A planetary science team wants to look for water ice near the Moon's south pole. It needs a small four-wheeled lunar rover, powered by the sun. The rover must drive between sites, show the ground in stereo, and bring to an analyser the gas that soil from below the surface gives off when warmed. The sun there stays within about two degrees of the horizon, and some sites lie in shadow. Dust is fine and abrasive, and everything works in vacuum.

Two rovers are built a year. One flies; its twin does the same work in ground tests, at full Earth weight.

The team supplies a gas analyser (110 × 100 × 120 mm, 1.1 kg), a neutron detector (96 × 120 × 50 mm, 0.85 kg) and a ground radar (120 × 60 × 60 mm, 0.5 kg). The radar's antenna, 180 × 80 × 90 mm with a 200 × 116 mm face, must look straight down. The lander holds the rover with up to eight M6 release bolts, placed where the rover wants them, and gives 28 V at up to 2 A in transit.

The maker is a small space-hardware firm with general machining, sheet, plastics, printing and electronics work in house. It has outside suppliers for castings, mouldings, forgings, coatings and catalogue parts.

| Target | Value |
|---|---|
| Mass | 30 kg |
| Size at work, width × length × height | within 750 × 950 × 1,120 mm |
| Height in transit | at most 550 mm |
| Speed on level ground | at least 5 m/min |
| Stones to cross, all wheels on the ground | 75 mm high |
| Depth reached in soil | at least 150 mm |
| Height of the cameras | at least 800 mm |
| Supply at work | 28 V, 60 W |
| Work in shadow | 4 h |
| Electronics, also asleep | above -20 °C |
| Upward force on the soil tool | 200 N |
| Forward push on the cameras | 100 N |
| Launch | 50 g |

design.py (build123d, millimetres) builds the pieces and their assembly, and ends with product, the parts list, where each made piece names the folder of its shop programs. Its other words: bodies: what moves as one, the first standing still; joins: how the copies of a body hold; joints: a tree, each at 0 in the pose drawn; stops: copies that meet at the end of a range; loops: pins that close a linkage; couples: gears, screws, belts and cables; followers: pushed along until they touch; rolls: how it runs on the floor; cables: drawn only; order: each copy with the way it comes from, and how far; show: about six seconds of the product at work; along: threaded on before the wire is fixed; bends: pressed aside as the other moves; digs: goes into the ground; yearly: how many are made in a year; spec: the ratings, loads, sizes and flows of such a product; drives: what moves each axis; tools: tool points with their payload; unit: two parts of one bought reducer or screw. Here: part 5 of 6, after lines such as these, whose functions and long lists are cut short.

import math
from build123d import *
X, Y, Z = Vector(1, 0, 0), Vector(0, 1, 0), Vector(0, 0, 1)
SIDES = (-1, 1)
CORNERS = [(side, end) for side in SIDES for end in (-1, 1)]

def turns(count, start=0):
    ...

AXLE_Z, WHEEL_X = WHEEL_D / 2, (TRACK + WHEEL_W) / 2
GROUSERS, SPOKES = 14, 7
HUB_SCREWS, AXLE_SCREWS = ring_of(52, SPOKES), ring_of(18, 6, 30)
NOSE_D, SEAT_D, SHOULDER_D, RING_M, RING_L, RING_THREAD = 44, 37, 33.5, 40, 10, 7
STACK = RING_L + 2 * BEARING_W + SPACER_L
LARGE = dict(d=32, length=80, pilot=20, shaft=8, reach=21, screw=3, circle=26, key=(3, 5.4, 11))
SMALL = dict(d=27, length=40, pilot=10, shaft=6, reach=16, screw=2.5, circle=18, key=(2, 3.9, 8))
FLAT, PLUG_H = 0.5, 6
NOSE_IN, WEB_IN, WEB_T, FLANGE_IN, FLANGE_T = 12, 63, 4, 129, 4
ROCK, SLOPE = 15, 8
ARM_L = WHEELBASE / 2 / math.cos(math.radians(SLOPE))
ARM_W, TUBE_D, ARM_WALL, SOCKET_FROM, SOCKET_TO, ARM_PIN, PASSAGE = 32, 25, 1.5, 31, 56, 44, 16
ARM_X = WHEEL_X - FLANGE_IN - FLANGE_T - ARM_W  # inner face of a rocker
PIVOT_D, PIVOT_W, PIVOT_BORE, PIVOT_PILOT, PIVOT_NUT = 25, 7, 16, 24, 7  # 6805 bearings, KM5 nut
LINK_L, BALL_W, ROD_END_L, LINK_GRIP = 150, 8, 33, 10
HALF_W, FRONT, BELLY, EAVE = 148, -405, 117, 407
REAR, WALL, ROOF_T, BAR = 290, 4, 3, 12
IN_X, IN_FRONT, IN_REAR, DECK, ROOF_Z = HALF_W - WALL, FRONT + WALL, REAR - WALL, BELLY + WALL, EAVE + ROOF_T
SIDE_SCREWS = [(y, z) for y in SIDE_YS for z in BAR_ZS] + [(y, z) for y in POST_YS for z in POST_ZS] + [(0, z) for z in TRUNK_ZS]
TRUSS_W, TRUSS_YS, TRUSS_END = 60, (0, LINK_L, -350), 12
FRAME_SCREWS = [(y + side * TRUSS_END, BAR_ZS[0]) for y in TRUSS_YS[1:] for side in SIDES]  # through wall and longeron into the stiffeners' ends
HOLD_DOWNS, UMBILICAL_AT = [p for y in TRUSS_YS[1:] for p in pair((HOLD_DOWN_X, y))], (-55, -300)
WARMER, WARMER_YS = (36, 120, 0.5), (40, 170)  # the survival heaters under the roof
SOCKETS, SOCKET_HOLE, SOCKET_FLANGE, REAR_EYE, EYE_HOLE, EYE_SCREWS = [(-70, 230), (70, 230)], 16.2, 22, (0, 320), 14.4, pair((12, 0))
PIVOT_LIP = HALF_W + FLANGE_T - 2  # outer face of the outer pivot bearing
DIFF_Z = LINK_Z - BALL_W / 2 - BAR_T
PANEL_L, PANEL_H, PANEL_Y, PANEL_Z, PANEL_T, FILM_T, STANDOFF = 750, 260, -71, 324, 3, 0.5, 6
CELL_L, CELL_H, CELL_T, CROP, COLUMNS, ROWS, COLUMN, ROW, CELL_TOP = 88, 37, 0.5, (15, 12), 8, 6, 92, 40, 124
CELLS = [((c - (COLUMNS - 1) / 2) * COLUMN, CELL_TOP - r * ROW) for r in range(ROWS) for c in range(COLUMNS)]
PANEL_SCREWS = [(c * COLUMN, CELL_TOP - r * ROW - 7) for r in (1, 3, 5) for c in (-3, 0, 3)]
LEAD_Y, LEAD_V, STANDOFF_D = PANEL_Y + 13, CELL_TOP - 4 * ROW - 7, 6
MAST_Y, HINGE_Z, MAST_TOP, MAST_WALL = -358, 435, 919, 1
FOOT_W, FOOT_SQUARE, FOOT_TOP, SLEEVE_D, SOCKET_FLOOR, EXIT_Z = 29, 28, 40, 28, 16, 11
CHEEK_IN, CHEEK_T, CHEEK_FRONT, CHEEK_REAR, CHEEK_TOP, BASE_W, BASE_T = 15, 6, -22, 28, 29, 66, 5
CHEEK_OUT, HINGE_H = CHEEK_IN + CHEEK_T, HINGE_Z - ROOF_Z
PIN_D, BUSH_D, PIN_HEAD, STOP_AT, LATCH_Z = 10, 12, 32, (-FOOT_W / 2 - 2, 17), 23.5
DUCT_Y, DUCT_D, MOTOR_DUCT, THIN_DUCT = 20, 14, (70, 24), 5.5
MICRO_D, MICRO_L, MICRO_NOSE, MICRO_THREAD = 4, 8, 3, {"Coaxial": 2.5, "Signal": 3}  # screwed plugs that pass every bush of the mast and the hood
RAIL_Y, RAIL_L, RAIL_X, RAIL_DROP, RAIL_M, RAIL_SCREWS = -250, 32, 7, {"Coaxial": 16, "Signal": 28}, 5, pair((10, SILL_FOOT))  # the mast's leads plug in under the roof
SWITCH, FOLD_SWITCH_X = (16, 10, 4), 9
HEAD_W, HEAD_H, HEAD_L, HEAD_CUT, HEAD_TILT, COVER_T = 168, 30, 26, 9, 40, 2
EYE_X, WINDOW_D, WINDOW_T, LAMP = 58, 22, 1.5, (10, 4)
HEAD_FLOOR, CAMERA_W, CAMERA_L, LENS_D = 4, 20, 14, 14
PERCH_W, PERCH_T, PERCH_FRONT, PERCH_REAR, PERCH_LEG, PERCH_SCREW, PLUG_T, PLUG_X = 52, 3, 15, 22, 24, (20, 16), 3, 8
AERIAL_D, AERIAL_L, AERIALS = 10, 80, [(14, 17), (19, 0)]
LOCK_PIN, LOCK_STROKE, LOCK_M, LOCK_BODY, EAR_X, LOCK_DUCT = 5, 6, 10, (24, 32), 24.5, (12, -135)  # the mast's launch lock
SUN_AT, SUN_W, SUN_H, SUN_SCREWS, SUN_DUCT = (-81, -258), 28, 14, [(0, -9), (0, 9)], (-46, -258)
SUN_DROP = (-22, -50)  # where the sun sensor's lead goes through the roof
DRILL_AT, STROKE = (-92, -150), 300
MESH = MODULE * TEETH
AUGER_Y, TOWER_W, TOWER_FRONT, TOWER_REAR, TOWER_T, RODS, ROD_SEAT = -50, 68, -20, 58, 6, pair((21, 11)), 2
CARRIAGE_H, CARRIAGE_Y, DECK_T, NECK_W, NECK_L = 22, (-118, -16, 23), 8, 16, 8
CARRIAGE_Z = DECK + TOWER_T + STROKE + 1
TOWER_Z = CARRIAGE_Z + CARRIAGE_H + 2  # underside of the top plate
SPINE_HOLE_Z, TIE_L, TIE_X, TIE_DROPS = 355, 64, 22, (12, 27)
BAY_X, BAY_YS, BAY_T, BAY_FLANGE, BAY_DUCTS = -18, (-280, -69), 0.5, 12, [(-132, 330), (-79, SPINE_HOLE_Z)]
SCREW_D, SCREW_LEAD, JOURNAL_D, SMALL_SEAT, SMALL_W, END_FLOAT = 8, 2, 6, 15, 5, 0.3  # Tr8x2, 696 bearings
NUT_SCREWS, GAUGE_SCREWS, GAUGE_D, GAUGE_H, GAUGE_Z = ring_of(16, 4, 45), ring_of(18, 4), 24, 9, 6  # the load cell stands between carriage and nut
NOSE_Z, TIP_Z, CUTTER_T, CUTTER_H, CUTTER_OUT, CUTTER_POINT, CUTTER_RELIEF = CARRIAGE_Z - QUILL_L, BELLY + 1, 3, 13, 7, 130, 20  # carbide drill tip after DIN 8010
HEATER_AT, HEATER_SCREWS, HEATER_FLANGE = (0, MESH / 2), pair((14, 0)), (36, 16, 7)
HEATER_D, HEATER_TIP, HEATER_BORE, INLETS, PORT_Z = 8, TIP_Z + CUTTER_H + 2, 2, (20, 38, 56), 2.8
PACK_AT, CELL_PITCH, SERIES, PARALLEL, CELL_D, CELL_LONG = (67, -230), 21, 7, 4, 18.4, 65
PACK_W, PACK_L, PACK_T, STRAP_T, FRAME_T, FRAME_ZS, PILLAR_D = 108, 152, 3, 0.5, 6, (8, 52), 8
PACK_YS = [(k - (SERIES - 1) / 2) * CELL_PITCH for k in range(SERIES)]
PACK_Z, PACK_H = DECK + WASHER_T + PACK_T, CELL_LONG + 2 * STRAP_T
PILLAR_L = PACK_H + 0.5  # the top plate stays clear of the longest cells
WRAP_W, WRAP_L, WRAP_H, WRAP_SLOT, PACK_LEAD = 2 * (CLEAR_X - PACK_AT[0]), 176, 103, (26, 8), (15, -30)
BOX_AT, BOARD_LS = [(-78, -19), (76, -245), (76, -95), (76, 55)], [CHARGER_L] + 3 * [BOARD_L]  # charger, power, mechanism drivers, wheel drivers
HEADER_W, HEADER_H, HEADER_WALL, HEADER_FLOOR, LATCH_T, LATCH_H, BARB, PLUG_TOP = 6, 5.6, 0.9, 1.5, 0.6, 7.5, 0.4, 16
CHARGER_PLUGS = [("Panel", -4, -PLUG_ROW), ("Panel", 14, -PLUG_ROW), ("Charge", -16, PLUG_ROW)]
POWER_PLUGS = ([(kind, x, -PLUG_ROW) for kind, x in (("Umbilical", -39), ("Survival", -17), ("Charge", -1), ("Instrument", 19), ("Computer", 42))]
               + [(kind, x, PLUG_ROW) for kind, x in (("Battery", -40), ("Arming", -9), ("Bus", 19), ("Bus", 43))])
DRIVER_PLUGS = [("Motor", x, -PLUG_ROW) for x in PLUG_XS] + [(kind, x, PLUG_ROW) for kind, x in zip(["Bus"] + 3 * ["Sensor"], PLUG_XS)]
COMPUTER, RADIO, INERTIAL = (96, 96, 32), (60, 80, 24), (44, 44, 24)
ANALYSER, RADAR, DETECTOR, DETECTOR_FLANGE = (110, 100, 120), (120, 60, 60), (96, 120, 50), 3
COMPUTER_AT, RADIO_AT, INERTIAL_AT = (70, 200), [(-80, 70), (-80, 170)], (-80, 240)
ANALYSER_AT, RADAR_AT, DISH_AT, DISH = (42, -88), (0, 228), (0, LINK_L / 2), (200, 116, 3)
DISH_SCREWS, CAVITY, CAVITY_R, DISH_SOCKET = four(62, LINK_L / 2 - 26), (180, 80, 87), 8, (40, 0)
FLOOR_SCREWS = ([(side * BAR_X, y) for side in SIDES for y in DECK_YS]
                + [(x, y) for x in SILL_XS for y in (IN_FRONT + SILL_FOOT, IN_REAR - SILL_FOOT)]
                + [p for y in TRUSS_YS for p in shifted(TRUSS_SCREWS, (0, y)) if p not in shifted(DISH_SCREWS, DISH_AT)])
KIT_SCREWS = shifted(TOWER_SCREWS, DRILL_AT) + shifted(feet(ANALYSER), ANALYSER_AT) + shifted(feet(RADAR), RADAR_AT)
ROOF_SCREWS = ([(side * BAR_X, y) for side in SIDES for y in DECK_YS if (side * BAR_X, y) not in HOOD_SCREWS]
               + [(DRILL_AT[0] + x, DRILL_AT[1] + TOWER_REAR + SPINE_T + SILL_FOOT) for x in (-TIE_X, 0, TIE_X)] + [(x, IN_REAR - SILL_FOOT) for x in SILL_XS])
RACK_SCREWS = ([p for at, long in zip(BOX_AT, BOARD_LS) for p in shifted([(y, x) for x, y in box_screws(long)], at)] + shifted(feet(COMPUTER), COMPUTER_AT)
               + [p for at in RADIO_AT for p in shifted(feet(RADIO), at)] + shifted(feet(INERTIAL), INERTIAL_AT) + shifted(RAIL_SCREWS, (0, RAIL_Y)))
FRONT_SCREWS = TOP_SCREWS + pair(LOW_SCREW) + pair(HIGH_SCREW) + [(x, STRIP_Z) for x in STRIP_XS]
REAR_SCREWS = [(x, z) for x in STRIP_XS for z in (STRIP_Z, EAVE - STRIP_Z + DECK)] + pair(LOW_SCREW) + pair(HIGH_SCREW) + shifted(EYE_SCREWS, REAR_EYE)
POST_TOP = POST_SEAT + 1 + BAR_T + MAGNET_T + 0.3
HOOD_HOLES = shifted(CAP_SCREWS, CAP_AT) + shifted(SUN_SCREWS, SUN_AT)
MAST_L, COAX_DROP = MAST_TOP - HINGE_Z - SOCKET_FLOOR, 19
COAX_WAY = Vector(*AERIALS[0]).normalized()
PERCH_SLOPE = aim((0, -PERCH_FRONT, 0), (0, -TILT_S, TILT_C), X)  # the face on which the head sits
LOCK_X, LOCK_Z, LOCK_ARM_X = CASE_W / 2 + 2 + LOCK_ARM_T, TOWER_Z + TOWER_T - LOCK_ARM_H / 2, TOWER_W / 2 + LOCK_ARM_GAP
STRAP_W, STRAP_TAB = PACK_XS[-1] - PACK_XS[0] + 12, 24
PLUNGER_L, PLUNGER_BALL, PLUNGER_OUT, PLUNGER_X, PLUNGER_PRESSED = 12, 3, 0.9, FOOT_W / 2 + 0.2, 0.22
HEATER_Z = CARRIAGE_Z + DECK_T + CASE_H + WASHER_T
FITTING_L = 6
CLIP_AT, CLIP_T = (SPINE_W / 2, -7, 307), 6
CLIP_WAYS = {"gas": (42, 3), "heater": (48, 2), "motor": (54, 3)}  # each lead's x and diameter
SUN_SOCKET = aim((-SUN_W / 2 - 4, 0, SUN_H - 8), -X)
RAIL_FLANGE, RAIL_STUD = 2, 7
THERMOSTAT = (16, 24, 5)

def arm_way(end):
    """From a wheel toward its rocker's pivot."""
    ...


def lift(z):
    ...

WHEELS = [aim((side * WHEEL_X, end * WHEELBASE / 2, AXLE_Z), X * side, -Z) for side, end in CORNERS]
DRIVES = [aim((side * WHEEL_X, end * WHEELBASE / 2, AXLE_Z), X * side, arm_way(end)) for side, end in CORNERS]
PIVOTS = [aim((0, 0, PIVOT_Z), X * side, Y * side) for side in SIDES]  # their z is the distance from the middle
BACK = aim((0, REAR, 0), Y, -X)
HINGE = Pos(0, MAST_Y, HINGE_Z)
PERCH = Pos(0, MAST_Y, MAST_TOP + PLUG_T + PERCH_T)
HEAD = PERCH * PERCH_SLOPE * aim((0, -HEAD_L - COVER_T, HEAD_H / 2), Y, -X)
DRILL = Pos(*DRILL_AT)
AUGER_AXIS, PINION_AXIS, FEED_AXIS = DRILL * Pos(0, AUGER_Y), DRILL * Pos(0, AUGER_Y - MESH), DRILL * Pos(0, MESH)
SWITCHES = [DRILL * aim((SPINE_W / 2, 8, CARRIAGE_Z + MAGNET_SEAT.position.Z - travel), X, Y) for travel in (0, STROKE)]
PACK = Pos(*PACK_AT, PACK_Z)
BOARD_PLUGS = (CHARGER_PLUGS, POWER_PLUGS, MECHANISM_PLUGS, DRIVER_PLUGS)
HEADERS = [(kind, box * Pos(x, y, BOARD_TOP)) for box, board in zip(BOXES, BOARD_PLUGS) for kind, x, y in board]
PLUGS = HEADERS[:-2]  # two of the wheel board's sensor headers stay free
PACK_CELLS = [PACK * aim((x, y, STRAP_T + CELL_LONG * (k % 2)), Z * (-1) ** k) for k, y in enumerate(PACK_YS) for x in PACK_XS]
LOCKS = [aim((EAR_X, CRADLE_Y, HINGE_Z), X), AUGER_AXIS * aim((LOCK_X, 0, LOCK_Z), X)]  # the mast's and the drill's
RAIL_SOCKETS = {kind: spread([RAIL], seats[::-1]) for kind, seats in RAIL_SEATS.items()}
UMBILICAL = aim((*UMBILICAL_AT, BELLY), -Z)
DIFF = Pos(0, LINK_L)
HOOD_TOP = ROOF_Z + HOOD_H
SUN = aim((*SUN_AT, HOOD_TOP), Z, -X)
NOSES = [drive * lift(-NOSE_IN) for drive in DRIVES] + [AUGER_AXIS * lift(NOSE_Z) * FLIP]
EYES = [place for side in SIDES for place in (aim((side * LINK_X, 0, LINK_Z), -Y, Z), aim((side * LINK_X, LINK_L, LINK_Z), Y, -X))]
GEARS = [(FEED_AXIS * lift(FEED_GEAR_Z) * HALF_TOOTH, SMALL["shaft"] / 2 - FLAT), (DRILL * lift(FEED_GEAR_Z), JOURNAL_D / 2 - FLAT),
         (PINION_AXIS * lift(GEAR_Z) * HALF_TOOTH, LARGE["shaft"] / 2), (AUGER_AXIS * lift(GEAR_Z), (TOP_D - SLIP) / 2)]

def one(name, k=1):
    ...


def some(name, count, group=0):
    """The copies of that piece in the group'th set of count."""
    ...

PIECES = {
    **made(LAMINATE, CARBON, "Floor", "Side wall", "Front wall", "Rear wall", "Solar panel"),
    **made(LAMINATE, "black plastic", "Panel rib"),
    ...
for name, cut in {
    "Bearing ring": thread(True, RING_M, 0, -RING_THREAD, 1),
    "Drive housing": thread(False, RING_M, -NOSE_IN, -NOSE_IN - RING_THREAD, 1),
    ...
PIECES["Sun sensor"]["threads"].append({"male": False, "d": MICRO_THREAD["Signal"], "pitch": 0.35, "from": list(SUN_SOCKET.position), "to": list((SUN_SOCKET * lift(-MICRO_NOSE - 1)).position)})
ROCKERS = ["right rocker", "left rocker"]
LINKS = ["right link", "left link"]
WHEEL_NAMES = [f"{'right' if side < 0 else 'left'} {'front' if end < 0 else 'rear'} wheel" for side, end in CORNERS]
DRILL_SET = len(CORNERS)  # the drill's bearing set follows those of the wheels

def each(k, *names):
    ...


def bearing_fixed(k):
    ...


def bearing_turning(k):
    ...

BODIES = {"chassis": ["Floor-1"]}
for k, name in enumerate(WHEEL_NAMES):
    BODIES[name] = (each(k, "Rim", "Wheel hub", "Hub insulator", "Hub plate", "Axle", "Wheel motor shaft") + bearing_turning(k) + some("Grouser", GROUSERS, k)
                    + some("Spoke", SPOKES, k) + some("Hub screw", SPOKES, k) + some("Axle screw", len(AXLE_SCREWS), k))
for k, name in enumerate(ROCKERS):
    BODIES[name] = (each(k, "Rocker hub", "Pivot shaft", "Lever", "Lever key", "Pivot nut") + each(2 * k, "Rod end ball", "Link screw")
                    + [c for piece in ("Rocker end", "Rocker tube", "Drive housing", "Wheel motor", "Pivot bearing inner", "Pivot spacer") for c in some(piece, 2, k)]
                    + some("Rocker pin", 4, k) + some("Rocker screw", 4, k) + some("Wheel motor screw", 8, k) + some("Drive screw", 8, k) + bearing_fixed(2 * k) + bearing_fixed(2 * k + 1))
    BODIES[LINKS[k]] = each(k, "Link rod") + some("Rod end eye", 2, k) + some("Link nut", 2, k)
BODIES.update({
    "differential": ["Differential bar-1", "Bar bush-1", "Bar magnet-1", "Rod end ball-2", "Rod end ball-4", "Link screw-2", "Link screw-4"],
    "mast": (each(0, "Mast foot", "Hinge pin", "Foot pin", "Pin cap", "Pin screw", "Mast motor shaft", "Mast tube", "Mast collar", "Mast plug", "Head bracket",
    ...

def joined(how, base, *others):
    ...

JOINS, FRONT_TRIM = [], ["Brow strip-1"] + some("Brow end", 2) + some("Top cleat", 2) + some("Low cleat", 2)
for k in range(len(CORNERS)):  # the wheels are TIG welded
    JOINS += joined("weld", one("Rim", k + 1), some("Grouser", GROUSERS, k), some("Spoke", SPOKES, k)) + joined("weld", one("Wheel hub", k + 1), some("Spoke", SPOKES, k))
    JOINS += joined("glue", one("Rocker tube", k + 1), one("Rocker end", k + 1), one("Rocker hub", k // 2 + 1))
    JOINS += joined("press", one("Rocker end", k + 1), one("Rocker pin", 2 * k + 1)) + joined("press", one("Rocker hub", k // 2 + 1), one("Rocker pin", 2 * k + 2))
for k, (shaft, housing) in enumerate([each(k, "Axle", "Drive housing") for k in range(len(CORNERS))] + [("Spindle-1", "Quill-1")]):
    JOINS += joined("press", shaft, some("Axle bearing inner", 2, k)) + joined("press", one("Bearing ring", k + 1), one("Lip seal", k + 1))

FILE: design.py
for k in range(2):
    JOINS += joined("press", one("Pivot shaft", k + 1), some("Pivot bearing inner", 2, k)) + joined("press", one("Pivot housing", k + 1), one("Lip seal", len(NOSES) + k + 1))
    JOINS += joined("glue", one("Side wall", k + 1), some("Longeron", 2, k), some("Corner post", 2, k), each(k, "Pivot post", "Side blanket"), some("Panel standoff", len(PANEL_SCREWS), k))
    JOINS += joined("glue", one("Solar panel", k + 1), each(k, "Panel film", "Panel terminal", "Panel rib")) + joined("glue", one("Panel film", k + 1), some("Solar cell", len(CELLS), k))
    for n, (u, v) in enumerate(PANEL_SCREWS):
        under = [c for c, (x, y) in enumerate(CELLS) if abs(x - u) < COLUMN and 0 < y - v < ROW]
        JOINS += joined("glue", some("Cell tab", len(PANEL_SCREWS), k)[n], [some("Solar cell", len(CELLS), k)[c] for c in under])
    JOINS += joined("glue", one("Screw guard", k + 1), one("Guard brush", k + 1))
    JOINS += joined("glue", one("Cell frame", k + 1), some("Battery cell", SERIES * PARALLEL), some("Pack pillar", 4), "Battery heater-1")
KINDS = [kind for kind, place in HEADERS]
HEADER_NAMES, PLUG_NAMES = [[one(f"{kind} {half}", KINDS[:k + 1].count(kind)) for k, (kind, place) in enumerate(places)] for half, places in (("header", HEADERS), ("plug", PLUGS))]
BOARDS, BOX_NAMES, PADS = ["Charger board-1", "Power board-1"] + some("Driver board", 2), ["Charger box-1"] + some("Board box", 3), ["Charger pad-1"] + some("Gap pad", 3)
JOINS += ([[*mates, "solder"] for mates in zip(HEADER_NAMES, [board for board, headers in zip(BOARDS, BOARD_PLUGS) for header in headers])]
          + [[*mates, "snap"] for mates in zip(PLUG_NAMES, HEADER_NAMES)] + [[*mates, "glue"] for mates in zip(PADS, BOX_NAMES)]
          + [[*each(k, "Cell ring", "Battery cell"), "glue"] for k in range(len(PACK_CELLS))])
for k in range(SERIES - 1):  # the straps are laser welded to the cells
    JOINS += joined("weld", one("Link strap", k + 1), some("Battery cell", PARALLEL, k), some("Battery cell", PARALLEL, k + 1))
JOINS += (joined("weld", "End strap-1", some("Battery cell", PARALLEL)) + joined("weld", "End strap-2", some("Battery cell", PARALLEL, SERIES - 1))
          + joined("glue", "Pack plate-2", "Battery protection-1") + joined("glue", "Floor-1", some("Hold-down", 4), "Belly blanket-1", "Floor brush-1")
          + joined("glue", "Front wall-1", some("Wall insert", 4), FRONT_TRIM, some("Edge strip", 2), "Front blanket-1")
          + joined("glue", "Rear wall-1", "Rear blanket-1") + joined("glue", "Side wall-1", "Bay wall-1")
          + joined("glue", "Roof-1", "Roof blanket-1", some("Survival heater", 2)) + joined("glue", "Longeron-3", "Pack blanket-1")
          + joined("press", "Differential bar-1", "Bar bush-1") + joined("glue", "Differential bar-1", "Bar magnet-1")
          + joined("press", "Mast bracket-1", some("Hinge bush", 2), "Stop pin-1", some("Bracket dowel", 2)) + joined("press", "Mast foot-1", "Foot pin-1")
          + [[*mates, "press"] for mates in zip(some("Clocking pin", 3), each(0, "Mast foot", "Mast collar", "Mast plug"))]
          + joined("glue", "Mast bracket-1", "Latch-1")  # thread locker
          + joined("glue", "Mast bracket-1", some("Mast switch", 2)) + joined("glue", "Mast foot-1", some("Mast magnet", 2))
          + joined("glue", "Mast tube-1", "Mast foot-1", "Mast collar-1", "Mast plug-1") + joined("glue", "Camera head-1", some("Window", 2), "Head lamp-1")
          + joined("glue", "Carriage-1", some("Carriage bush", 2), "Carriage magnet-1") + joined("glue", "Tower spine-1", some("End switch", 2), "Lead clip-1")
          + joined("solder", "Auger-1", "Cutter-1") + joined("weld", "Heating rod-1", "Core spiral-1")  # silver brazed by induction; laser tacked
          + joined("press", "Spindle-1", "Rod bush-1", "Gas seal-1") + joined("glue", "Spindle-1", "Auger-1")  # thread sealant, which also lets the auger turn backward
          + joined("glue", "Roof-1", "Roof cable bush-1", "Small cable bush-3") + joined("glue", "Mast foot-1", "Foot cable bush-1") + joined("glue", "Mast plug-1", "Head cable bush-1")
          + joined("glue", "Mast tube-1", "Small cable bush-1") + joined("glue", "Hood-1", "Small cable bush-2")
          + joined("glue", "Tower foot-1", "Screw bearing outer-1") + joined("glue", "Tower head-1", "Screw bearing outer-2"))  # retaining compound


def joint(name, kind, base, place, axis, **more):
    return {"name": name, "type": kind, "on": base, "moves": name, "at": list(place.position), "axis": list(axis), **more}


# The ground under the wheels sets rockers, links and differential; the levers' toes end all their travel, so links and bar never reach the ends of their own ranges
# The latch is a ball that takes up the gearing's play at the upright stop; the motor's detent brake holds the mast. For launch the lock's pin holds it in its cradle.
JOINTS = [
    *[joint(name, "hinge", "chassis", pivot * lift(PIVOT_LIP - PIVOT_W), X, range=[-ROCK, ROCK], holds_by="load") for name, pivot in zip(ROCKERS, PIVOTS)],
    *[joint(name, "hinge", ROCKERS[k // 2], WHEELS[k] * lift(-NOSE_IN - STACK / 2), X) for k, name in enumerate(WHEEL_NAMES)],
    joint("differential", "hinge", "chassis", DIFF * lift(DIFF_Z), Z, range=[-8, 8], holds_by="load"),
    *[joint(name, "ball", ROCKERS[k], EYES[2 * k], X, range={"tilt": [-5, 5], "lean": [-5, 5], "turn": [-ROCK - 2, ROCK + 2]}, holds_by="load") for k, name in enumerate(LINKS)],
    joint("mast", "hinge", "chassis", HINGE, -X, range=[0, 90]),
    joint("latch", "slide", "chassis", HINGE * Pos(PLUNGER_X, 0, LATCH_Z), X, range=[-PLUNGER_PRESSED, PLUNGER_OUT - PLUNGER_PRESSED]),
    joint("mast lock", "slide", "chassis", LOCKS[0], -X, range=[0, LOCK_STROKE], after={"mast": 90}),
    joint("drill lock", "slide", "chassis", LOCKS[1], -X, range=[0, LOCK_STROKE]),
    joint("carriage", "slide", "chassis", DRILL * lift(CARRIAGE_Z), -Z, range=[0, STROKE]),
    joint("lead screw", "hinge", "chassis", DRILL * lift(TOWER_Z), Z),
    joint("feed rotor", "hinge", "chassis", FEED_AXIS * lift(TOWER_Z), Z),
    joint("auger", "hinge", "carriage", AUGER_AXIS * lift(NOSE_Z + RING_L), -Z),
    joint("drill rotor", "hinge", "carriage", PINION_AXIS * lift(CARRIAGE_Z), -Z),
]

# ---------------------------------------------------------------- order of assembly


def put(names, way=None, travel=30):
    step = {"put": [names] if isinstance(names, str) else list(names)}
    return step if way is None else {**step, "from": [round(v, 6) for v in way], "travel": travel}


def group(name, *steps):
    return {"group": name, "steps": list(steps)}


def outward(place):
    return Plane(place).z_dir


def bearing_steps(k, n, way):
    return put([one("Axle bearing inner", 2 * k + n), one("Axle bearing outer", 2 * k + n)], way, 120)


def cartridge(k, shaft):
    """A shaft with its bearings, and the ring with its seals, go into a housing's nose."""
    out = outward(NOSES[k])
    return [group(f"shaft {k}", put(shaft), bearing_steps(k, 1, -out), put(each(k, "Axle spacer", "Outer spacer"), -out, 120), bearing_steps(k, 2, -out), put(each(k, "Axle nut"), -out, 120)),
            put(f"@shaft {k}", out, 130),
            group(f"seal {k}", put(each(k, "Bearing ring")), put(each(k, "Felt ring"), -out), put(each(k, "Lip seal"), -out)), put(f"@seal {k}", out, 60)]


def side_steps(k):
    out = X * SIDES[k]
    return [group(f"side {k}", put(each(k, "Side wall")), put(some("Longeron", 2, k), -out), put(some("Corner post", 2, k) + each(k, "Pivot post"), -out),
                  put(some("Side screw", len(SIDE_SCREWS), k), out), put(some("Panel standoff", len(PANEL_SCREWS), k), out), put(each(k, "Side blanket"), out)),
            put(f"@side {k}", out, 60)]


def pivot_steps(k):
    out = X * SIDES[k]
    rings = [[one(f"Pivot bearing {ring}", 2 * k + n) for ring in ("inner", "outer")] for n in (1, 2)]
    return [group(f"pivot {k}", put(each(k, "Pivot housing")), put(each(len(NOSES) + k, "Felt ring"), -out, 60), put(each(len(NOSES) + k, "Lip seal"), -out, 60),
                  put(rings[0], -out, 50), put([one("Pivot spacer", 2 * k + 1), one("Outer spacer", DRILL_SET + k + 2)], -out, 50),
                  put(rings[1], -out, 50), put(one("Bearing ring", DRILL_SET + k + 2), -out)),
            put(f"@pivot {k}", out, 50), put(some("Pivot screw", 4, k), out), put(each(k, "Pivot shaft"), out, 80), put(one("Pivot spacer", 2 * k + 2), -out, 40),
            put(each(k, "Lever"), -out), put(each(k, "Lever key"), -out), put(each(k, "Pivot nut"), -out)]


def link_steps(k):
    ends = [(2 * k, -Y), (2 * k + 1, Y)]
    return [group(f"link {k}", put(each(k, "Link rod")),
                  *[step for n, way in ends for step in (group(f"rod end {n}", put(each(n, "Rod end eye", "Rod end ball")), put(each(n, "Link nut"), -way)), put(f"@rod end {n}", way))]),
            put(f"@link {k}", Z, 40), put(each(2 * k, "Link screw"), X * -SIDES[k]), put(each(2 * k + 1, "Link screw"), Z)]


def drive_steps(k):
    out, along = outward(DRIVES[k]), -arm_way(CORNERS[k][1])
    return [put(each(k, "Rocker tube"), along, 40), put(each(k, "Rocker end"), along, 40), put(some("Rocker pin", 2, k), out, 40),
            group(f"drive {k}", put(each(k, "Drive housing")), put(each(k, "Wheel motor", "Wheel motor shaft"), -out, 100), put(some("Wheel motor screw", 4, k), out, 70),
                  *cartridge(k, one("Axle", k + 1))),
            put(f"@drive {k}", out), put(some("Drive screw", 4, k), out)]


def rocker_steps(k):
    out = X * SIDES[k]
    return [group(f"rocker {k}", put(each(k, "Rocker hub")), *drive_steps(2 * k), *drive_steps(2 * k + 1)), put(f"@rocker {k}", out), put(some("Rocker screw", 4, k), out, 50)]


def panel_steps(k):
    out = X * SIDES[k]
    return [put(each(k, "Wall grommet"), out), group(f"panel {k}", put(each(k, "Solar panel")), put(each(k, "Panel film"), out), put(each(k, "Panel terminal", "Panel rib"), -out), put(some("Solar cell", len(CELLS), k), out),
                  put(some("Cell tab", len(PANEL_SCREWS), k), out)),
            put(f"@panel {k}", out), put(some("Panel screw", len(PANEL_SCREWS), k), out)]


def wheel_steps(k):
    out = outward(WHEELS[k])
    blades = [put(name, Plane(WHEELS[k] * turn).x_dir, 10) for name, turn in zip(some("Grouser", GROUSERS, k), turns(GROUSERS))]
    return [group(f"wheel {k}", put(each(k, "Wheel hub")), put(some("Spoke", SPOKES, k), -out, 40), put(each(k, "Rim"), out, 130), *blades,
                  put(each(k, "Hub insulator"), out), put(each(k, "Hub plate"), out), put(some("Hub screw", SPOKES, k), out)),
            put(f"@wheel {k}", out, 130), put(some("Axle screw", len(AXLE_SCREWS), k), out)]


def gear_steps(k, name):
    return [put(one(name), Z), put(each(k, "Gear set screw"), Plane(GEARS[k][0]).x_dir, 40)]


REARWARD, UNDER_HEAD = outward(HEAD), -outward(PERCH_SLOPE)
DRILL_STEPS = [
    group("drill", put("Tower foot-1"), put(each(0, "Screw bearing inner", "Screw bearing outer"), Z), put(some("Guide rod", 2), Z), put(some("Rod screw", 2), -Z),
          group("carriage", put("Carriage-1"), put(some("Carriage bush", 2), -Z), put("Carriage magnet-1", X), put("Load cell-1", Z), put(some("Load cell screw", 4), -Z),
                group("quill", put("Quill-1"), *cartridge(DRILL_SET, "Spindle-1"), put("Rod bush-1", -Z), put("Gas seal-1", -Z)), put("@quill", -Z, 40), put(some("Quill screw", 4), Z), put("Gear key-1", Y, 5),
                put(each(0, "Drill motor", "Drill motor shaft"), -Z), put(some("Drill motor screw", 4), Z), *gear_steps(3, "Spindle gear"), *gear_steps(2, "Drill pinion"),
                put("Gear case-1", Z), put(some("Case screw", 4), Z, 40), put(some("Thermal washer", 2), Z),
                put("Heating rod-1", Z, 350), put(some("Thermal washer", 2, 1), Z), put(some("Flange screw", 2), Z), put("Gas fitting-1", -Y), put("Core spiral-1", -Z, 180),
                group("auger", put("Auger-1"), put("Cutter-1", -Z)), put("@auger", -Z, 210),
                put(each(0, "Lead screw", "Lead nut"), Z, 340), put(some("Lead nut screw", 4), Z)),
          put("@carriage", Z, 340),
          group("tower head", put("Tower head-1"), put(each(1, "Screw bearing inner", "Screw bearing outer"), -Z), put(each(0, "Feed motor", "Feed motor shaft"), -Z), put(some("Feed motor screw", 4), Z),
                put(some("Screw guard", 2), -Z), put(some("Guard screw", 2), -Y, 50)),
          put("@tower head", Z, 360), put(some("Rod screw", 2, 1), Z), put(some("Guard screw", 2, 1), -Y), *gear_steps(1, "Screw gear"), *gear_steps(0, "Feed pinion"),
          group("spine", put("Tower spine-1"), put("Tower tie-1", Y), put(some("Tie screw", 4), -Y, 70)), put("@spine", Y, 70), put(some("Spine screw", 4), Y), put("Spine grommet-1", Y),
          *[put(each(k, "Guard brush"), X * side, 40) for k, side in enumerate(SIDES)], put(some("End switch", 2) + ["Lead clip-1"], X)),
    put("@drill", Z, 320), put(some("Bay grommet", 2), X)]
BATTERY_STEPS = [
    group("battery", put("Cell frame-1"), put(some("Battery cell", SERIES * PARALLEL) + some("Pack pillar", 4), Z, 30), put("Cell frame-2", Z),
          *[put(some("Cell ring", PARALLEL, k), Z * (-1) ** k) for k in range(SERIES)],
          put([one("Link strap", k) for k in (1, 3, 5)] + ["End strap-2"], Z), put([one("Link strap", k) for k in (2, 4, 6)] + ["End strap-1"], -Z),
          put("Pack plate-2", Z), put(some("Pack top screw", 4), Z), put("Battery protection-1", Z), put("Battery heater-1", X)),
    put(some("Thermal washer", 4, 1), Z, 300), put("Pack plate-1", Z, 300), put("@battery", Z, 300), put(some("Pack screw", 4), -Z), put("Pack blanket-1", Z, 110)]
ROOF_STEPS = [
    group("boards", put(BOARDS), put(HEADER_NAMES, -Z)),
    group("hinge", put("Mast bracket-1"), put("Hinge bush-1", -X), put("Hinge bush-2", X), put("Stop pin-1", X, 50), put(some("Bracket dowel", 2), -Z), put(some("Mast switch", 2), Y, 40)),
    group("cradle", put("Mast cradle-1"), put(["Pin puller-1", "Lock pin-1"], X)),
    group("rail", put("Plug rail-1"), put(some("Coaxial socket", 2) + some("Signal socket", 2), -Y)),
    group("roof", put("Roof-1"), put(BOX_NAMES + some("Radio", 2) + some("Survival heater", 2) + ["Computer-1", "Inertial unit-1"], -Z), put("@rail", -Z), put(some("Rack screw", len(RACK_SCREWS)), Z),
          put(PADS, -Z), put("@boards", -Z, 40), put(some("Board screw", 16), -Z), put(["Charger lid-1", "Power lid-1"] + some("Driver lid", 2), -Z), put(some("Lid screw", 16), -Z),
          put("@cradle", Z), put(some("Cradle screw", 2), -Z), put("Mast beam-1", -Z), put("@hinge", Z), put(some("Bracket screw", 4), Z, 60),
          put(["Lock grommet-1", "Roof cable bush-1", "Small cable bush-3"], Z)),
    put("@roof", Z, 110), put("Sill-3", Y), put(some("Roof screw", len(ROOF_SCREWS)), Z), put("Roof blanket-1", Z, 70), put("Roof grommet-1", Z), put(["Pin puller-2", "Lock pin-2"], X),
    group("hood", put("Hood-1"), put(["Hood cap-1", "Sun sensor-1", "Small cable bush-2"], Z), put(some("Hood cap screw", len(HOOD_HOLES)), -Z, 60)), put("@hood", Z, 80),
    put(some("Hood screw", 2) + some("Short hood screw", 2), Z), put("Signal plug-3", X)]
MAST_STEPS = [
    group("mast", put("Mast tube-1"), put("Mast collar-1", Z, 260), put("Mast foot-1", -Z), put("Mast plug-1", Z), put(some("Clocking pin", 3), Y), put("Head bracket-1", Z), put(some("Head screw", 2), Z),
          put("Mast magnet-1", -Z), put(["Mast magnet-2", "Foot cable bush-1"], Y), put("Head cable bush-1", Z), put("Small cable bush-1", COAX_WAY),
          group("head", put("Camera head-1"), put(some("Window", 2), -REARWARD), put("Head lamp-1", REARWARD),
                group("cameras", put("Head cover-1"), put(some("Mast camera", 2), -REARWARD), put(some("Camera screw", 4), REARWARD), put("Grommet-1", REARWARD)),
                put("@cameras", REARWARD, 40), put(some("Cover screw", 4), REARWARD)),
          put("@head", -UNDER_HEAD), put(some("Head screw", 2, 1), UNDER_HEAD), put("Antenna-1", Z), put("Antenna nut-1", -Z), put("Antenna-2", -Z), put("Antenna nut-2", Z, 12)),
    put("@mast", Y, 60), put("Hinge pin-1", X, 60), put("Foot pin-1", Y, 50), put("Pin cap-1", -X), put("Pin screw-1", -X), put(["Latch-1", "Latch ball-1"], X),
    group("mast drive", put("Motor adapter-1"), put(each(0, "Mast motor", "Mast motor shaft"), X), put(some("Mast motor screw", 4), -X)),
    put("@mast drive", X), put(some("Adapter screw", 3), X, 70)]
# Front and rear wall go on last and come off first: every lead is threaded and plugged through the body's open ends.
DOOR_STEPS = [
    group("front", put("Front wall-1"), put(some("Wall insert", 4) + some("Wall collar", 2) + FRONT_TRIM, -Y), put("Edge strip-1", -X), put("Edge strip-2", X),
          put(["Front blanket-1", "Neutron detector-1"], Y), put(some("Detector screw", 4), Y, 70)),
    put("@front", -Y, 100), put(some("Collar screw", 2), -Y), put("Nose strip-1", -Y, 40), put(some("Front screw", len(FRONT_SCREWS)), -Y),
    group("rear", put("Rear wall-1"), put("Rear blanket-1", Y), put("Rear camera-1", -Y), put(some("Rear screw", len(REAR_SCREWS))[-2:], Y),
          put(["Rear socket-1", "Loop socket-1"], Y), put(some("Socket nut", 2), -Y)),
    put("@rear", Y, 40), put(some("Rear screw", len(REAR_SCREWS) - 2), Y)]
ORDER = [
    put("Floor-1"), put(some("Stiffener", len(TRUSS_YS)) + some("Sill", 2), Z), put(some("Hold-down", 4) + ["Umbilical socket-1"], -Z), put(some("Hold-down nut", 4) + ["Socket nut-3"], Z),
    *side_steps(0), put("Bay wall-1", X, 60), *side_steps(1), put(some("Floor screw", len(FLOOR_SCREWS)), -Z), *[put(some("Frame screw", len(FRAME_SCREWS), k), X * side) for k, side in enumerate(SIDES)],
    *pivot_steps(0), *pivot_steps(1), put("Differential post-1", Z), put(some("Post screw", 4), Z),
    group("bar", put("Differential bar-1"), put("Bar bush-1", -Z), put("Bar magnet-1", Z)), put("@bar", Z), put("Angle sensor-1", Z), put("Sensor screw-1", Z), *link_steps(0), *link_steps(1),
    *DRILL_STEPS, put(["Gas analyser-1", "Radar-1"], Z, 300), put(some("Kit screw", len(KIT_SCREWS)), -Z), *BATTERY_STEPS,
    put(["Radar antenna-1", "Belly blanket-1", "Floor brush-1"], -Z, 100), put(some("Radar antenna screw", 4), -Z),
    *ROOF_STEPS, *rocker_steps(0), *rocker_steps(1), *MAST_STEPS, *panel_steps(0), *panel_steps(1), put(PLUG_NAMES, -Z),
    {"put": some("Coaxial plug", 2) + some("Signal plug", 2), "path": [[0, -30, 0], [0, 0, -40], [0, -150, 0]]}, *DOOR_STEPS,
    *[step for k in range(len(CORNERS)) for step in wheel_steps(k)], put(["Loop plug-1", "Safing plug-1"], Y)]

# ---------------------------------------------------------------- harness

BENDS = 3.4  # bend radius, in diameters


def lead(d, finish, **runs):
    """A cable along the corners of each body in turn; every corner is rounded."""
    corners = [(body, Vector(p)) for body, points in runs.items() for p in points]
    ways = [(b[1] - a[1]).normalized() for a, b in zip(corners, corners[1:])]
    through = [(*corners[0], ways[0])]
    for (body, point), before, after in zip(corners[1:], ways, ways[1:]):
        back = BENDS * d * math.tan(math.radians(before.get_angle(after)) / 2)
        through += [(body, point - before * back, before), (body, point + after * back, after)] if back > 0.01 else [(body, point, after)]
    through.append((*corners[-1], ways[-1]))
    return {"d": d, "finish": finish, "through": [[body, [round(v, 2) for v in point], [round(v, 4) for v in way]] for body, point, way in through]}


def at(place, *points):
    return [(place * Pos(*point)).position for point in points]


def plug(k, level, beside=0):
    """Up into a board's plug from that level."""
    top, = at(PLUGS[k][1], (beside, 0, PLUG_TOP))
    return [(top.X, top.Y, level), top]


def socket_of(size, centre, side, along, z):
    return Vector(centre[0] + side * (size[0] / 2 + 4), centre[1] + along, z)


def computer(along, lane):
    """Into the computer's socket from a lane of the aisle under the roof."""
    end = socket_of(COMPUTER, COMPUTER_AT, -1, along, AISLE_Z)
    return [(lane, end.Y, end.Z), end]


WIRE, POWER, SIGNAL, COAX = "white plastic", "red plastic", "#3060a0 plastic", "#b87333 plastic"
(RIGHT_PANEL, LEFT_PANEL, CHARGE_OUT, LANDER, SURVIVAL_PLUG, CHARGE_IN, INSTRUMENTS, COMPUTER_PLUG, BATTERY, REAR_SOCKETS, WHEEL_BUS, MECHANISM_BUS,
 MAST_PLUG_K, DRILL_PLUG, HEATER_PLUG, FEED_PLUG, MECHANISM_IN, MAST_ENDS, DRILL_ENDS, GAUGE_PLUG, WHEEL_PLUG) = range(len(CHARGER_PLUGS + POWER_PLUGS + DRIVER_PLUGS) + 1)
WHEEL_IN, ANGLE_PLUG = WHEEL_PLUG + 4, WHEEL_PLUG + 5
AISLE_Z, RADIO_Z, PANEL_LEAD_Z, ANALYSER_Z = EAVE - COMPUTER[2] + 8, EAVE - RADIO[2] + 8, PANEL_Z + LEAD_V, DECK + ANALYSER[2] - 8
PROTECTION_Z, DETECTOR_SOCKET = PILLAR_L + PACK_T + 4, Vector(0, IN_FRONT + DETECTOR[2] + 4, 299)


def wheel_lead(k):
    """Beside the cross pins in the rocker's tube, then through the hollow pivot, in which it twists."""
    beside, deep, level = 4.5, ARM_X + ARM_W / 2 - WHEEL_X, 344 - 6 * k
    tube = at(DRIVES[k], (5, beside, deep), (ARM_L - 3, beside, deep), (ARM_L - 3, beside, PIVOT_LIP - WHEEL_X))
    turn, = at(DRIVES[k], (ARM_L - 3, beside, 60 - WHEEL_X))
    return lead(4, WIRE, **{ROCKERS[k // 2]: tube}, chassis=[turn, (turn.X, turn.Y, level), *plug(WHEEL_PLUG + k, level)])


def mast_leads(d, finish, lane, head, socket, end):
    """The first runs down the mast, out of the back of its foot and through the roof into a loop, in which it slides as the mast folds,
    and plugs into the rail. The second goes on from the rail's socket."""
    back, loop, shell = MAST_Y + DUCT_Y + 3, 355, RAIL_FLANGE + MICRO_L
    return [lead(d, finish, mast=[*head, (lane, MAST_Y - 2, HINGE_Z + EXIT_Z), (lane, back, HINGE_Z + EXIT_Z)],
                 chassis=[(lane, back, ROOF_Z), (lane, back, loop), (lane, back + 36, loop), *at(socket, (0, 0, shell + 15), (0, 0, shell))]),
            lead(d, finish, chassis=[*at(socket, (0, 0, -RAIL_STUD), (0, 0, -RAIL_STUD - 12)), (lane, RAIL_Y + 45, end[0][2]), *end])]

def camera_leads(k):
    side = SIDES[k]
    lane = 1.1 * side
    head = at(HEAD, (-side * (EYE_X - CAMERA_W / 2), 0, HEAD_L - 9), (-lane, 0, HEAD_L - 9), (-lane, 0, HEAD_L + COVER_T + 11))
    return mast_leads(2, SIGNAL, lane, [*head, (lane, MAST_Y - 2, head[-1].Z)], RAIL_SOCKETS["Signal"][k], computer(-8 - 2 * side, lane))


def antenna_leads(k):
    lane, (x, y) = 2.9 * SIDES[k], AERIALS[k]
    inside = MAST_TOP - COAX_DROP - PERCH.position.Z
    head = [[(x, y, -8), (x, y, inside), (*list(COAX_WAY * 3)[:2], inside), (*list(COAX_WAY * 3)[:2], inside - 20), (lane, 3, inside - 50), (lane, -2, inside - 80)],
            [(x, y, 8 - PERCH_T), (x, y, 12), (2.6, 1.5, 12), (2.6, 1.5, inside + 3), (6, -2, inside - 12), (6, -2, inside - 50), (lane, -2, inside - 80)]][k]
    end = socket_of(RADIO, RADIO_AT[k], 1, -10, RADIO_Z)
    return mast_leads(1.2, COAX, lane, at(PERCH, *head), RAIL_SOCKETS["Coaxial"][k], [(lane, end.Y, end.Z), end])


def to_computer(size, centre, along, lane, slot):
    start = socket_of(size, centre, 1, along, EAVE - size[2] + 8)
    return lead(2, SIGNAL, chassis=[start, (lane, start.Y, start.Z), *computer(slot, lane)])


def through_bay(k, x, beside, above, beyond):
    """From that x through one of the bay wall's grommets, beside and above its middle."""
    y, z = BAY_DUCTS[k]
    return [(x, y + beside, z + above), (BAY_X + beyond, y + beside, z + above)]


def to_sensor_plug(k, level, beside=0):
    """Across under the mechanism board, between its motors' plugs."""
    return [(20, BOX_AT[2][1], level), (92, BOX_AT[2][1], level), *plug(k, level, beside)]


def end_switch_lead(k):
    start, = at(SWITCHES[k], (SWITCH[0] / 2, 0, 2))
    way = through_bay(1, start.X, -0.9, -2.2 * SIDES[k], 10)
    level = way[0][2]
    return lead(1.5, SIGNAL, chassis=[start, start + Y * 12, (start.X, start.Y + 12, level), *way, *to_sensor_plug(DRILL_ENDS, level, -SIDES[k])])


def fold_switch_lead(k):
    """Through the roof beside the mast's leads."""
    x, low, level = 4.2 * SIDES[k], BASE_T - HINGE_H + 2, 372 + 2 * k
    start = at(HINGE, (FOLD_SWITCH_X * SIDES[k], SWITCH[0] / 2, low), (x, DUCT_Y - 3, low), (x, DUCT_Y - 3, level - HINGE_Z))
    return lead(1, SIGNAL, chassis=[*start, (94, start[-1].Y, level), (94, plug(MAST_ENDS, level, SIDES[k])[0][1], level), *plug(MAST_ENDS, level, SIDES[k])])


def drill_lead(way, finish, start, beside, above, beyond, rest):
    """Hangs in a loop between the carriage and the clip; at the end of the stroke the loop is still 14 over the floor."""
    (x, d), y, low = CLIP_WAYS[way], CLIP_AT[1], CLIP_AT[2] - 22
    out = through_bay(0, DRILL_AT[0] + x, beside, above, beyond)
    return lead(d, finish, carriage=at(DRILL, *start), chassis=[*at(DRILL, (*start[-1][:2], low), (x, y, low), (x, y, out[0][2])), *out, *rest(*out[1])])


def load_cell_lead():
    """Hangs in a loop inside the spine."""
    x, z, low, front, rear = 2.2, CARRIAGE_Z + GAUGE_Z + GAUGE_H / 2, CLIP_AT[2] - 25, CARRIAGE_Y[2] - 1, TOWER_REAR - 8
    return lead(1.5, SIGNAL, carriage=at(DRILL, (x, GAUGE_D / 2, z), (x, front, z)),
                chassis=[*at(DRILL, (x, front, low), (x, rear, low), (x, rear, SPINE_HOLE_Z)), *through_bay(1, DRILL_AT[0] + x, -1.4, 0, 10), *to_sensor_plug(GAUGE_PLUG, SPINE_HOLE_Z)])


def drill_lock_lead():
    start, = at(AUGER_AXIS, (LOCK_X + LOCK_BODY[1] - 9, 0, LOCK_Z - LOCK_BODY[0] / 2))
    way, level = through_bay(1, start.X, 1.4, 2.9, 10), 395
    return lead(2, POWER, chassis=[start, (start.X, start.Y, level), (*way[0][:2], level), *way, *plug(HEATER_PLUG, way[0][2], 3)])


def survival_leads(side, finish):
    """One core, along the roof to the first heater's thermostat and on to the second's."""
    turn, low, high, end = RAIL_Y + 30 - side, 362 + side, EAVE - 3, THERMOSTAT[1] / 2
    return [lead(1.5, finish, chassis=[*plug(SURVIVAL_PLUG, low, side)[::-1], (16, turn, low), (16, turn, high), (-side, turn, high), (-side, WARMER_YS[0] - end, high)]),
            lead(1.5, finish, chassis=[(-side, WARMER_YS[0] + end, high), (-side, WARMER_YS[1] - end, high)])]


def balance_lead(k):
    """From a link strap to the battery's protection."""
    y, z, out = PACK_YS[k] + CELL_PITCH / 2, STRAP_T if k % 2 else PACK_H - STRAP_T, -PACK_W / 2 - 6
    return lead(1, WIRE, chassis=at(PACK, (-STRAP_W / 2, y, z), (out, y, z), (out, y, PROTECTION_Z), (-25, 0.6 * y, PROTECTION_Z)))


DRILL_PLUG_Z, PINION_Y = CARRIAGE_Z - LARGE["length"] - PLUG_H / 2, AUGER_Y - MESH
SUN_Z, GAS_Z, GAS_Y = HOOD_TOP + SUN_H - 8, HEATER_Z + PORT_Z, AUGER_Y - HEATER_FLANGE[1] / 2
CABLES = [
    *[wheel_lead(k) for k in range(len(CORNERS))],
    lead(3, WIRE, chassis=[*at(HINGE, (MOTOR_DUCT[0], SMALL["d"] / 2, 0), (*MOTOR_DUCT, 0), (*MOTOR_DUCT, 344 - HINGE_Z)), (16, MAST_Y + MOTOR_DUCT[1], 344), (16, -134, 344), *plug(MAST_PLUG_K, 344)]),
    lead(3, WIRE, chassis=[*at(FEED_AXIS, (-1.2, 0, TOWER_Z - SMALL["length"] - PLUG_H), (-1.2, 0, SPINE_HOLE_Z)), *through_bay(1, DRILL_AT[0] - 1.2, 1.7, 0, 14), *plug(FEED_PLUG, SPINE_HOLE_Z)]),
    drill_lead("motor", WIRE, [(5, PINION_Y, DRILL_PLUG_Z), (21, PINION_Y, DRILL_PLUG_Z), (21, PINION_Y, CARRIAGE_Z - 2), (43, PINION_Y, CARRIAGE_Z - 2), (43, PINION_Y, CARRIAGE_Z + 22),
                               (64, PINION_Y, CARRIAGE_Z + 22)], -1.9, 0, 20, lambda x, y, z: plug(DRILL_PLUG, z)),
    drill_lead("heater", POWER, [(-8, GAS_Y, GAS_Z), (-8, GAS_Y - 24, GAS_Z), (CLIP_WAYS["heater"][0], GAS_Y - 24, GAS_Z)], 1.2, 2, 10, lambda x, y, z: plug(HEATER_PLUG, z)),
    drill_lead("gas", "#c8b088 plastic", [(0, GAS_Y - FITTING_L, GAS_Z), (0, GAS_Y - 17, GAS_Z), (CLIP_WAYS["gas"][0], GAS_Y - 17, GAS_Z)], 1.5, -1.5, 13,
               lambda x, y, z: [(x, y, DECK + ANALYSER[2])]),
    *[switch_lead(k) for switch_lead in (end_switch_lead, fold_switch_lead) for k in range(2)], load_cell_lead(), drill_lock_lead(),
    lead(2, POWER, chassis=[*at(LOCKS[0], (0, 0, LOCK_BODY[1]), (0, 0, LOCK_BODY[1] + 10)), (EAR_X + LOCK_BODY[1] + 10, LOCK_DUCT[1], 422), (*LOCK_DUCT, 422), (*LOCK_DUCT, 374),
                            (LOCK_DUCT[0], plug(HEATER_PLUG, 374, -3)[0][1], 374), *plug(HEATER_PLUG, 374, -3)]),
    *survival_leads(-1, POWER), *survival_leads(1, "black plastic"),
    lead(4, POWER, chassis=[*at(UMBILICAL, (0, 0, -15)), (*UMBILICAL_AT, 330), *plug(LANDER, 330)]),
    lead(2, SIGNAL, chassis=[*at(DIFF * lift(DECK + BAR + POST_TOP + 3), (0, -13, 0), (0, -40, 0)), (0, LINK_L - 40, 300), *plug(ANGLE_PLUG, 300)]),
    lead(4, POWER, chassis=[*plug(MECHANISM_BUS, 356)[::-1], *plug(MECHANISM_IN, 356)]),
    lead(4, POWER, chassis=[*plug(WHEEL_BUS, 348)[::-1], *plug(WHEEL_IN, 348)]),
    lead(3, POWER, chassis=[(-HALF_W - STANDOFF + 4, LEAD_Y, PANEL_LEAD_Z), (-121, LEAD_Y, PANEL_LEAD_Z), *plug(RIGHT_PANEL, PANEL_LEAD_Z)]),
    lead(3, POWER, chassis=[(HALF_W + STANDOFF - 4, LEAD_Y, PANEL_LEAD_Z), (-80, LEAD_Y, PANEL_LEAD_Z), *plug(LEFT_PANEL, PANEL_LEAD_Z)]),
    lead(3, POWER, chassis=[*plug(CHARGE_OUT, 290)[::-1], (22, -35, 290), (22, -230, 290), *plug(CHARGE_IN, 290)]),
    lead(3, "black plastic", chassis=at(PACK, (0, -83, STRAP_T), (0, -83, PROTECTION_Z), (0, -40, PROTECTION_Z))),
    lead(3, POWER, chassis=at(PACK, (0, 83, PACK_H), (0, 83, PACK_H + 26), (0, 30, PACK_H + 26), (0, 30, PROTECTION_Z + 4))),
    lead(1.5, WIRE, chassis=at(PACK, (PACK_W / 2 + 0.5, 0, 50), (PACK_W / 2 + 7, 0, 50), (PACK_W / 2 + 7, 0, PROTECTION_Z), (25, 0, PROTECTION_Z))),
    *[balance_lead(k) for k in range(SERIES - 1)],
    lead(1, SIGNAL, chassis=at(PACK, (PACK_W / 2, 56, 55), (PACK_W / 2 + 6, 56, 55), (PACK_W / 2 + 6, 56, PROTECTION_Z), (25, 32, PROTECTION_Z))),  # the thermistor's, bonded to a cell frame
    lead(5, POWER, chassis=[*at(PACK, (*PACK_LEAD, PROTECTION_Z + 4), (*PACK_LEAD, PROTECTION_Z + 50)), *plug(BATTERY, 310)]),
    lead(5, POWER, chassis=[*plug(REAR_SOCKETS, 316)[::-1], (74, -232, 316), (74, 240, 316), (74, 240, SOCKETS[0][1]), (74, REAR - 15, SOCKETS[0][1])]),
    lead(3, POWER, chassis=at(BACK, (*SOCKETS[1], -15), (*SOCKETS[1], -30), (SOCKETS[0][0] + 4, SOCKETS[0][1], -30), (SOCKETS[0][0] + 4, SOCKETS[0][1], -15))),
    lead(3, POWER, chassis=[*plug(COMPUTER_PLUG, 366)[::-1], (6, -203, 366), (6, 150, 366), *computer(-16, 6)]),
    lead(3, POWER, chassis=[*plug(INSTRUMENTS, DETECTOR_SOCKET.Z)[::-1], (6, -284, DETECTOR_SOCKET.Z), DETECTOR_SOCKET + X * 6]),
    lead(3, POWER, chassis=[DETECTOR_SOCKET - X * 6, (-6, -310, DETECTOR_SOCKET.Z), (112, -310, ANALYSER_Z), (112, ANALYSER_AT[1] - 10, ANALYSER_Z), socket_of(ANALYSER, ANALYSER_AT, 1, -10, ANALYSER_Z)]),
    lead(3, POWER, chassis=[socket_of(ANALYSER, ANALYSER_AT, 1, 10, ANALYSER_Z), (124, ANALYSER_AT[1] + 10, ANALYSER_Z), (124, RADAR_AT[1], ANALYSER_Z), (124, RADAR_AT[1], DECK + RADAR[2] - 8),
                            socket_of(RADAR, RADAR_AT, 1, 0, DECK + RADAR[2] - 8)]),
    lead(3, COAX, chassis=[(DISH_SOCKET[0], y, z) for y, z in ((DISH_AT[1], BELLY + CAVITY[2] + 10), (DISH_AT[1], 240), (180, 240), (180, 160), (RADAR_AT[1] - RADAR[1] / 2, 160))]),
    *[run for leads in (camera_leads, antenna_leads) for k in range(2) for run in leads(k)],
    lead(1, SIGNAL, mast=at(HEAD, (8, 0, HEAD_FLOOR + 2), (25, 0, HEAD_FLOOR + 2), (38, 4, HEAD_L - 11), (EYE_X - CAMERA_W / 2, 4, HEAD_L - 11))),  # the lamp's
    to_computer(RADIO, RADIO_AT[0], 10, -20, -2), to_computer(RADIO, RADIO_AT[1], 10, -30, 2), to_computer(INERTIAL, INERTIAL_AT, 0, -30, 6),
    lead(1.5, SIGNAL, chassis=[*at(SUN * SUN_SOCKET, (0, 0, MICRO_L)), (*SUN_DUCT, SUN_Z), (*SUN_DUCT, 425), (SUN_DROP[0], SUN_AT[1], 425), (*SUN_DROP, 425), (*SUN_DROP, 398), (-12, -20, 398),
                               (-12, COMPUTER_AT[1] + 10, 398), *computer(10, -12)]),
    lead(2, SIGNAL, chassis=[(0, IN_REAR - CAMERA_L, REAR_EYE[1]), (0, COMPUTER_AT[1] + 14, REAR_EYE[1]), *computer(14, 0)]),
]

product = {
    "name": "Four-wheeled lunar polar rover",
    "yearly": 2,
    "pieces": PIECES,
    "bodies": BODIES,
    "joins": JOINS,
    "joints": JOINTS,
    "stops": [*[{"joint": name, "at": way * ROCK, "between": [one("Lever", k + 1), "Stiffener-1"]} for k, name in enumerate(ROCKERS) for way in SIDES],
              {"joint": "mast", "at": 0, "between": ["Mast foot-1", "Stop pin-1"]}, {"joint": "mast", "at": 90, "between": ["Mast collar-1", "Mast cradle-1"]}],
    "loops": [{"between": [name, "differential"], "type": "ball", "at": list(EYES[2 * k + 1].position), "axis": list(Z)} for k, name in enumerate(LINKS)],
    "couples": [{"follows": "lead screw", "drive": "carriage", "ratio": 360 / SCREW_LEAD, "between": ["Lead screw-1", "Lead nut-1"], "unit": True},
                {"follows": "feed rotor", "drive": "lead screw", "ratio": -1, "between": ["Feed pinion-1", "Screw gear-1"]},
                {"follows": "drill rotor", "drive": "auger", "ratio": -1, "between": ["Drill pinion-1", "Spindle gear-1"]}],
    "followers": [{"joint": "latch", "between": ["Latch ball-1", "Mast foot-1"], "toward": -1}],
    "bends": ([["Floor brush-1", name] for name in ["Auger-1", "Cutter-1", "Spindle-1", "Quill-1", "Drill motor-1"] + bearing_fixed(DRILL_SET) + bearing_turning(DRILL_SET)]
              + [[brush, "Carriage-1"] for brush in some("Guard brush", 2)]),
    "rolls": {"along": list(-Y), "wheels": [[name, one("Rim", k + 1), *some("Grouser", GROUSERS, k)] for k, name in enumerate(WHEEL_NAMES)]},
    "drives": [*[{"joint": name, "by": each(k, "Wheel motor", "Wheel motor shaft"), "rated": 5, "peak": 10, "speed": 48, "brake": True} for k, name in enumerate(WHEEL_NAMES)],
               {"joint": "mast", "by": ["Mast motor-1", "Mast motor shaft-1"], "rated": 4, "peak": 6, "speed": 5, "brake": True},
               *[{"joint": name, "by": each(k, "Pin puller", "Lock pin"), "rated": 40, "peak": 40, "speed": 100, "brake": True} for k, name in enumerate(("mast lock", "drill lock"))],
               # The ball bushes take the auger's torque with less than 1 N of drag, so the cell reads what the cutter gets.
               {"joint": "carriage", "by": ["Feed motor-1", "Feed motor shaft-1"], "rated": 400, "peak": 500, "speed": 2},
               {"joint": "auger", "by": ["Drill motor-1", "Drill motor shaft-1"], "rated": 1.5, "peak": 3, "speed": 360}],
    "tools": [{"on": "Cutter-1", "at": [DRILL_AT[0], DRILL_AT[1] + AUGER_Y, TIP_Z], "payload_kg": 0.1}],  # the soil in the auger
    "digs": ["Cutter-1", "Auger-1", "Heating rod-1", "Core spiral-1"],
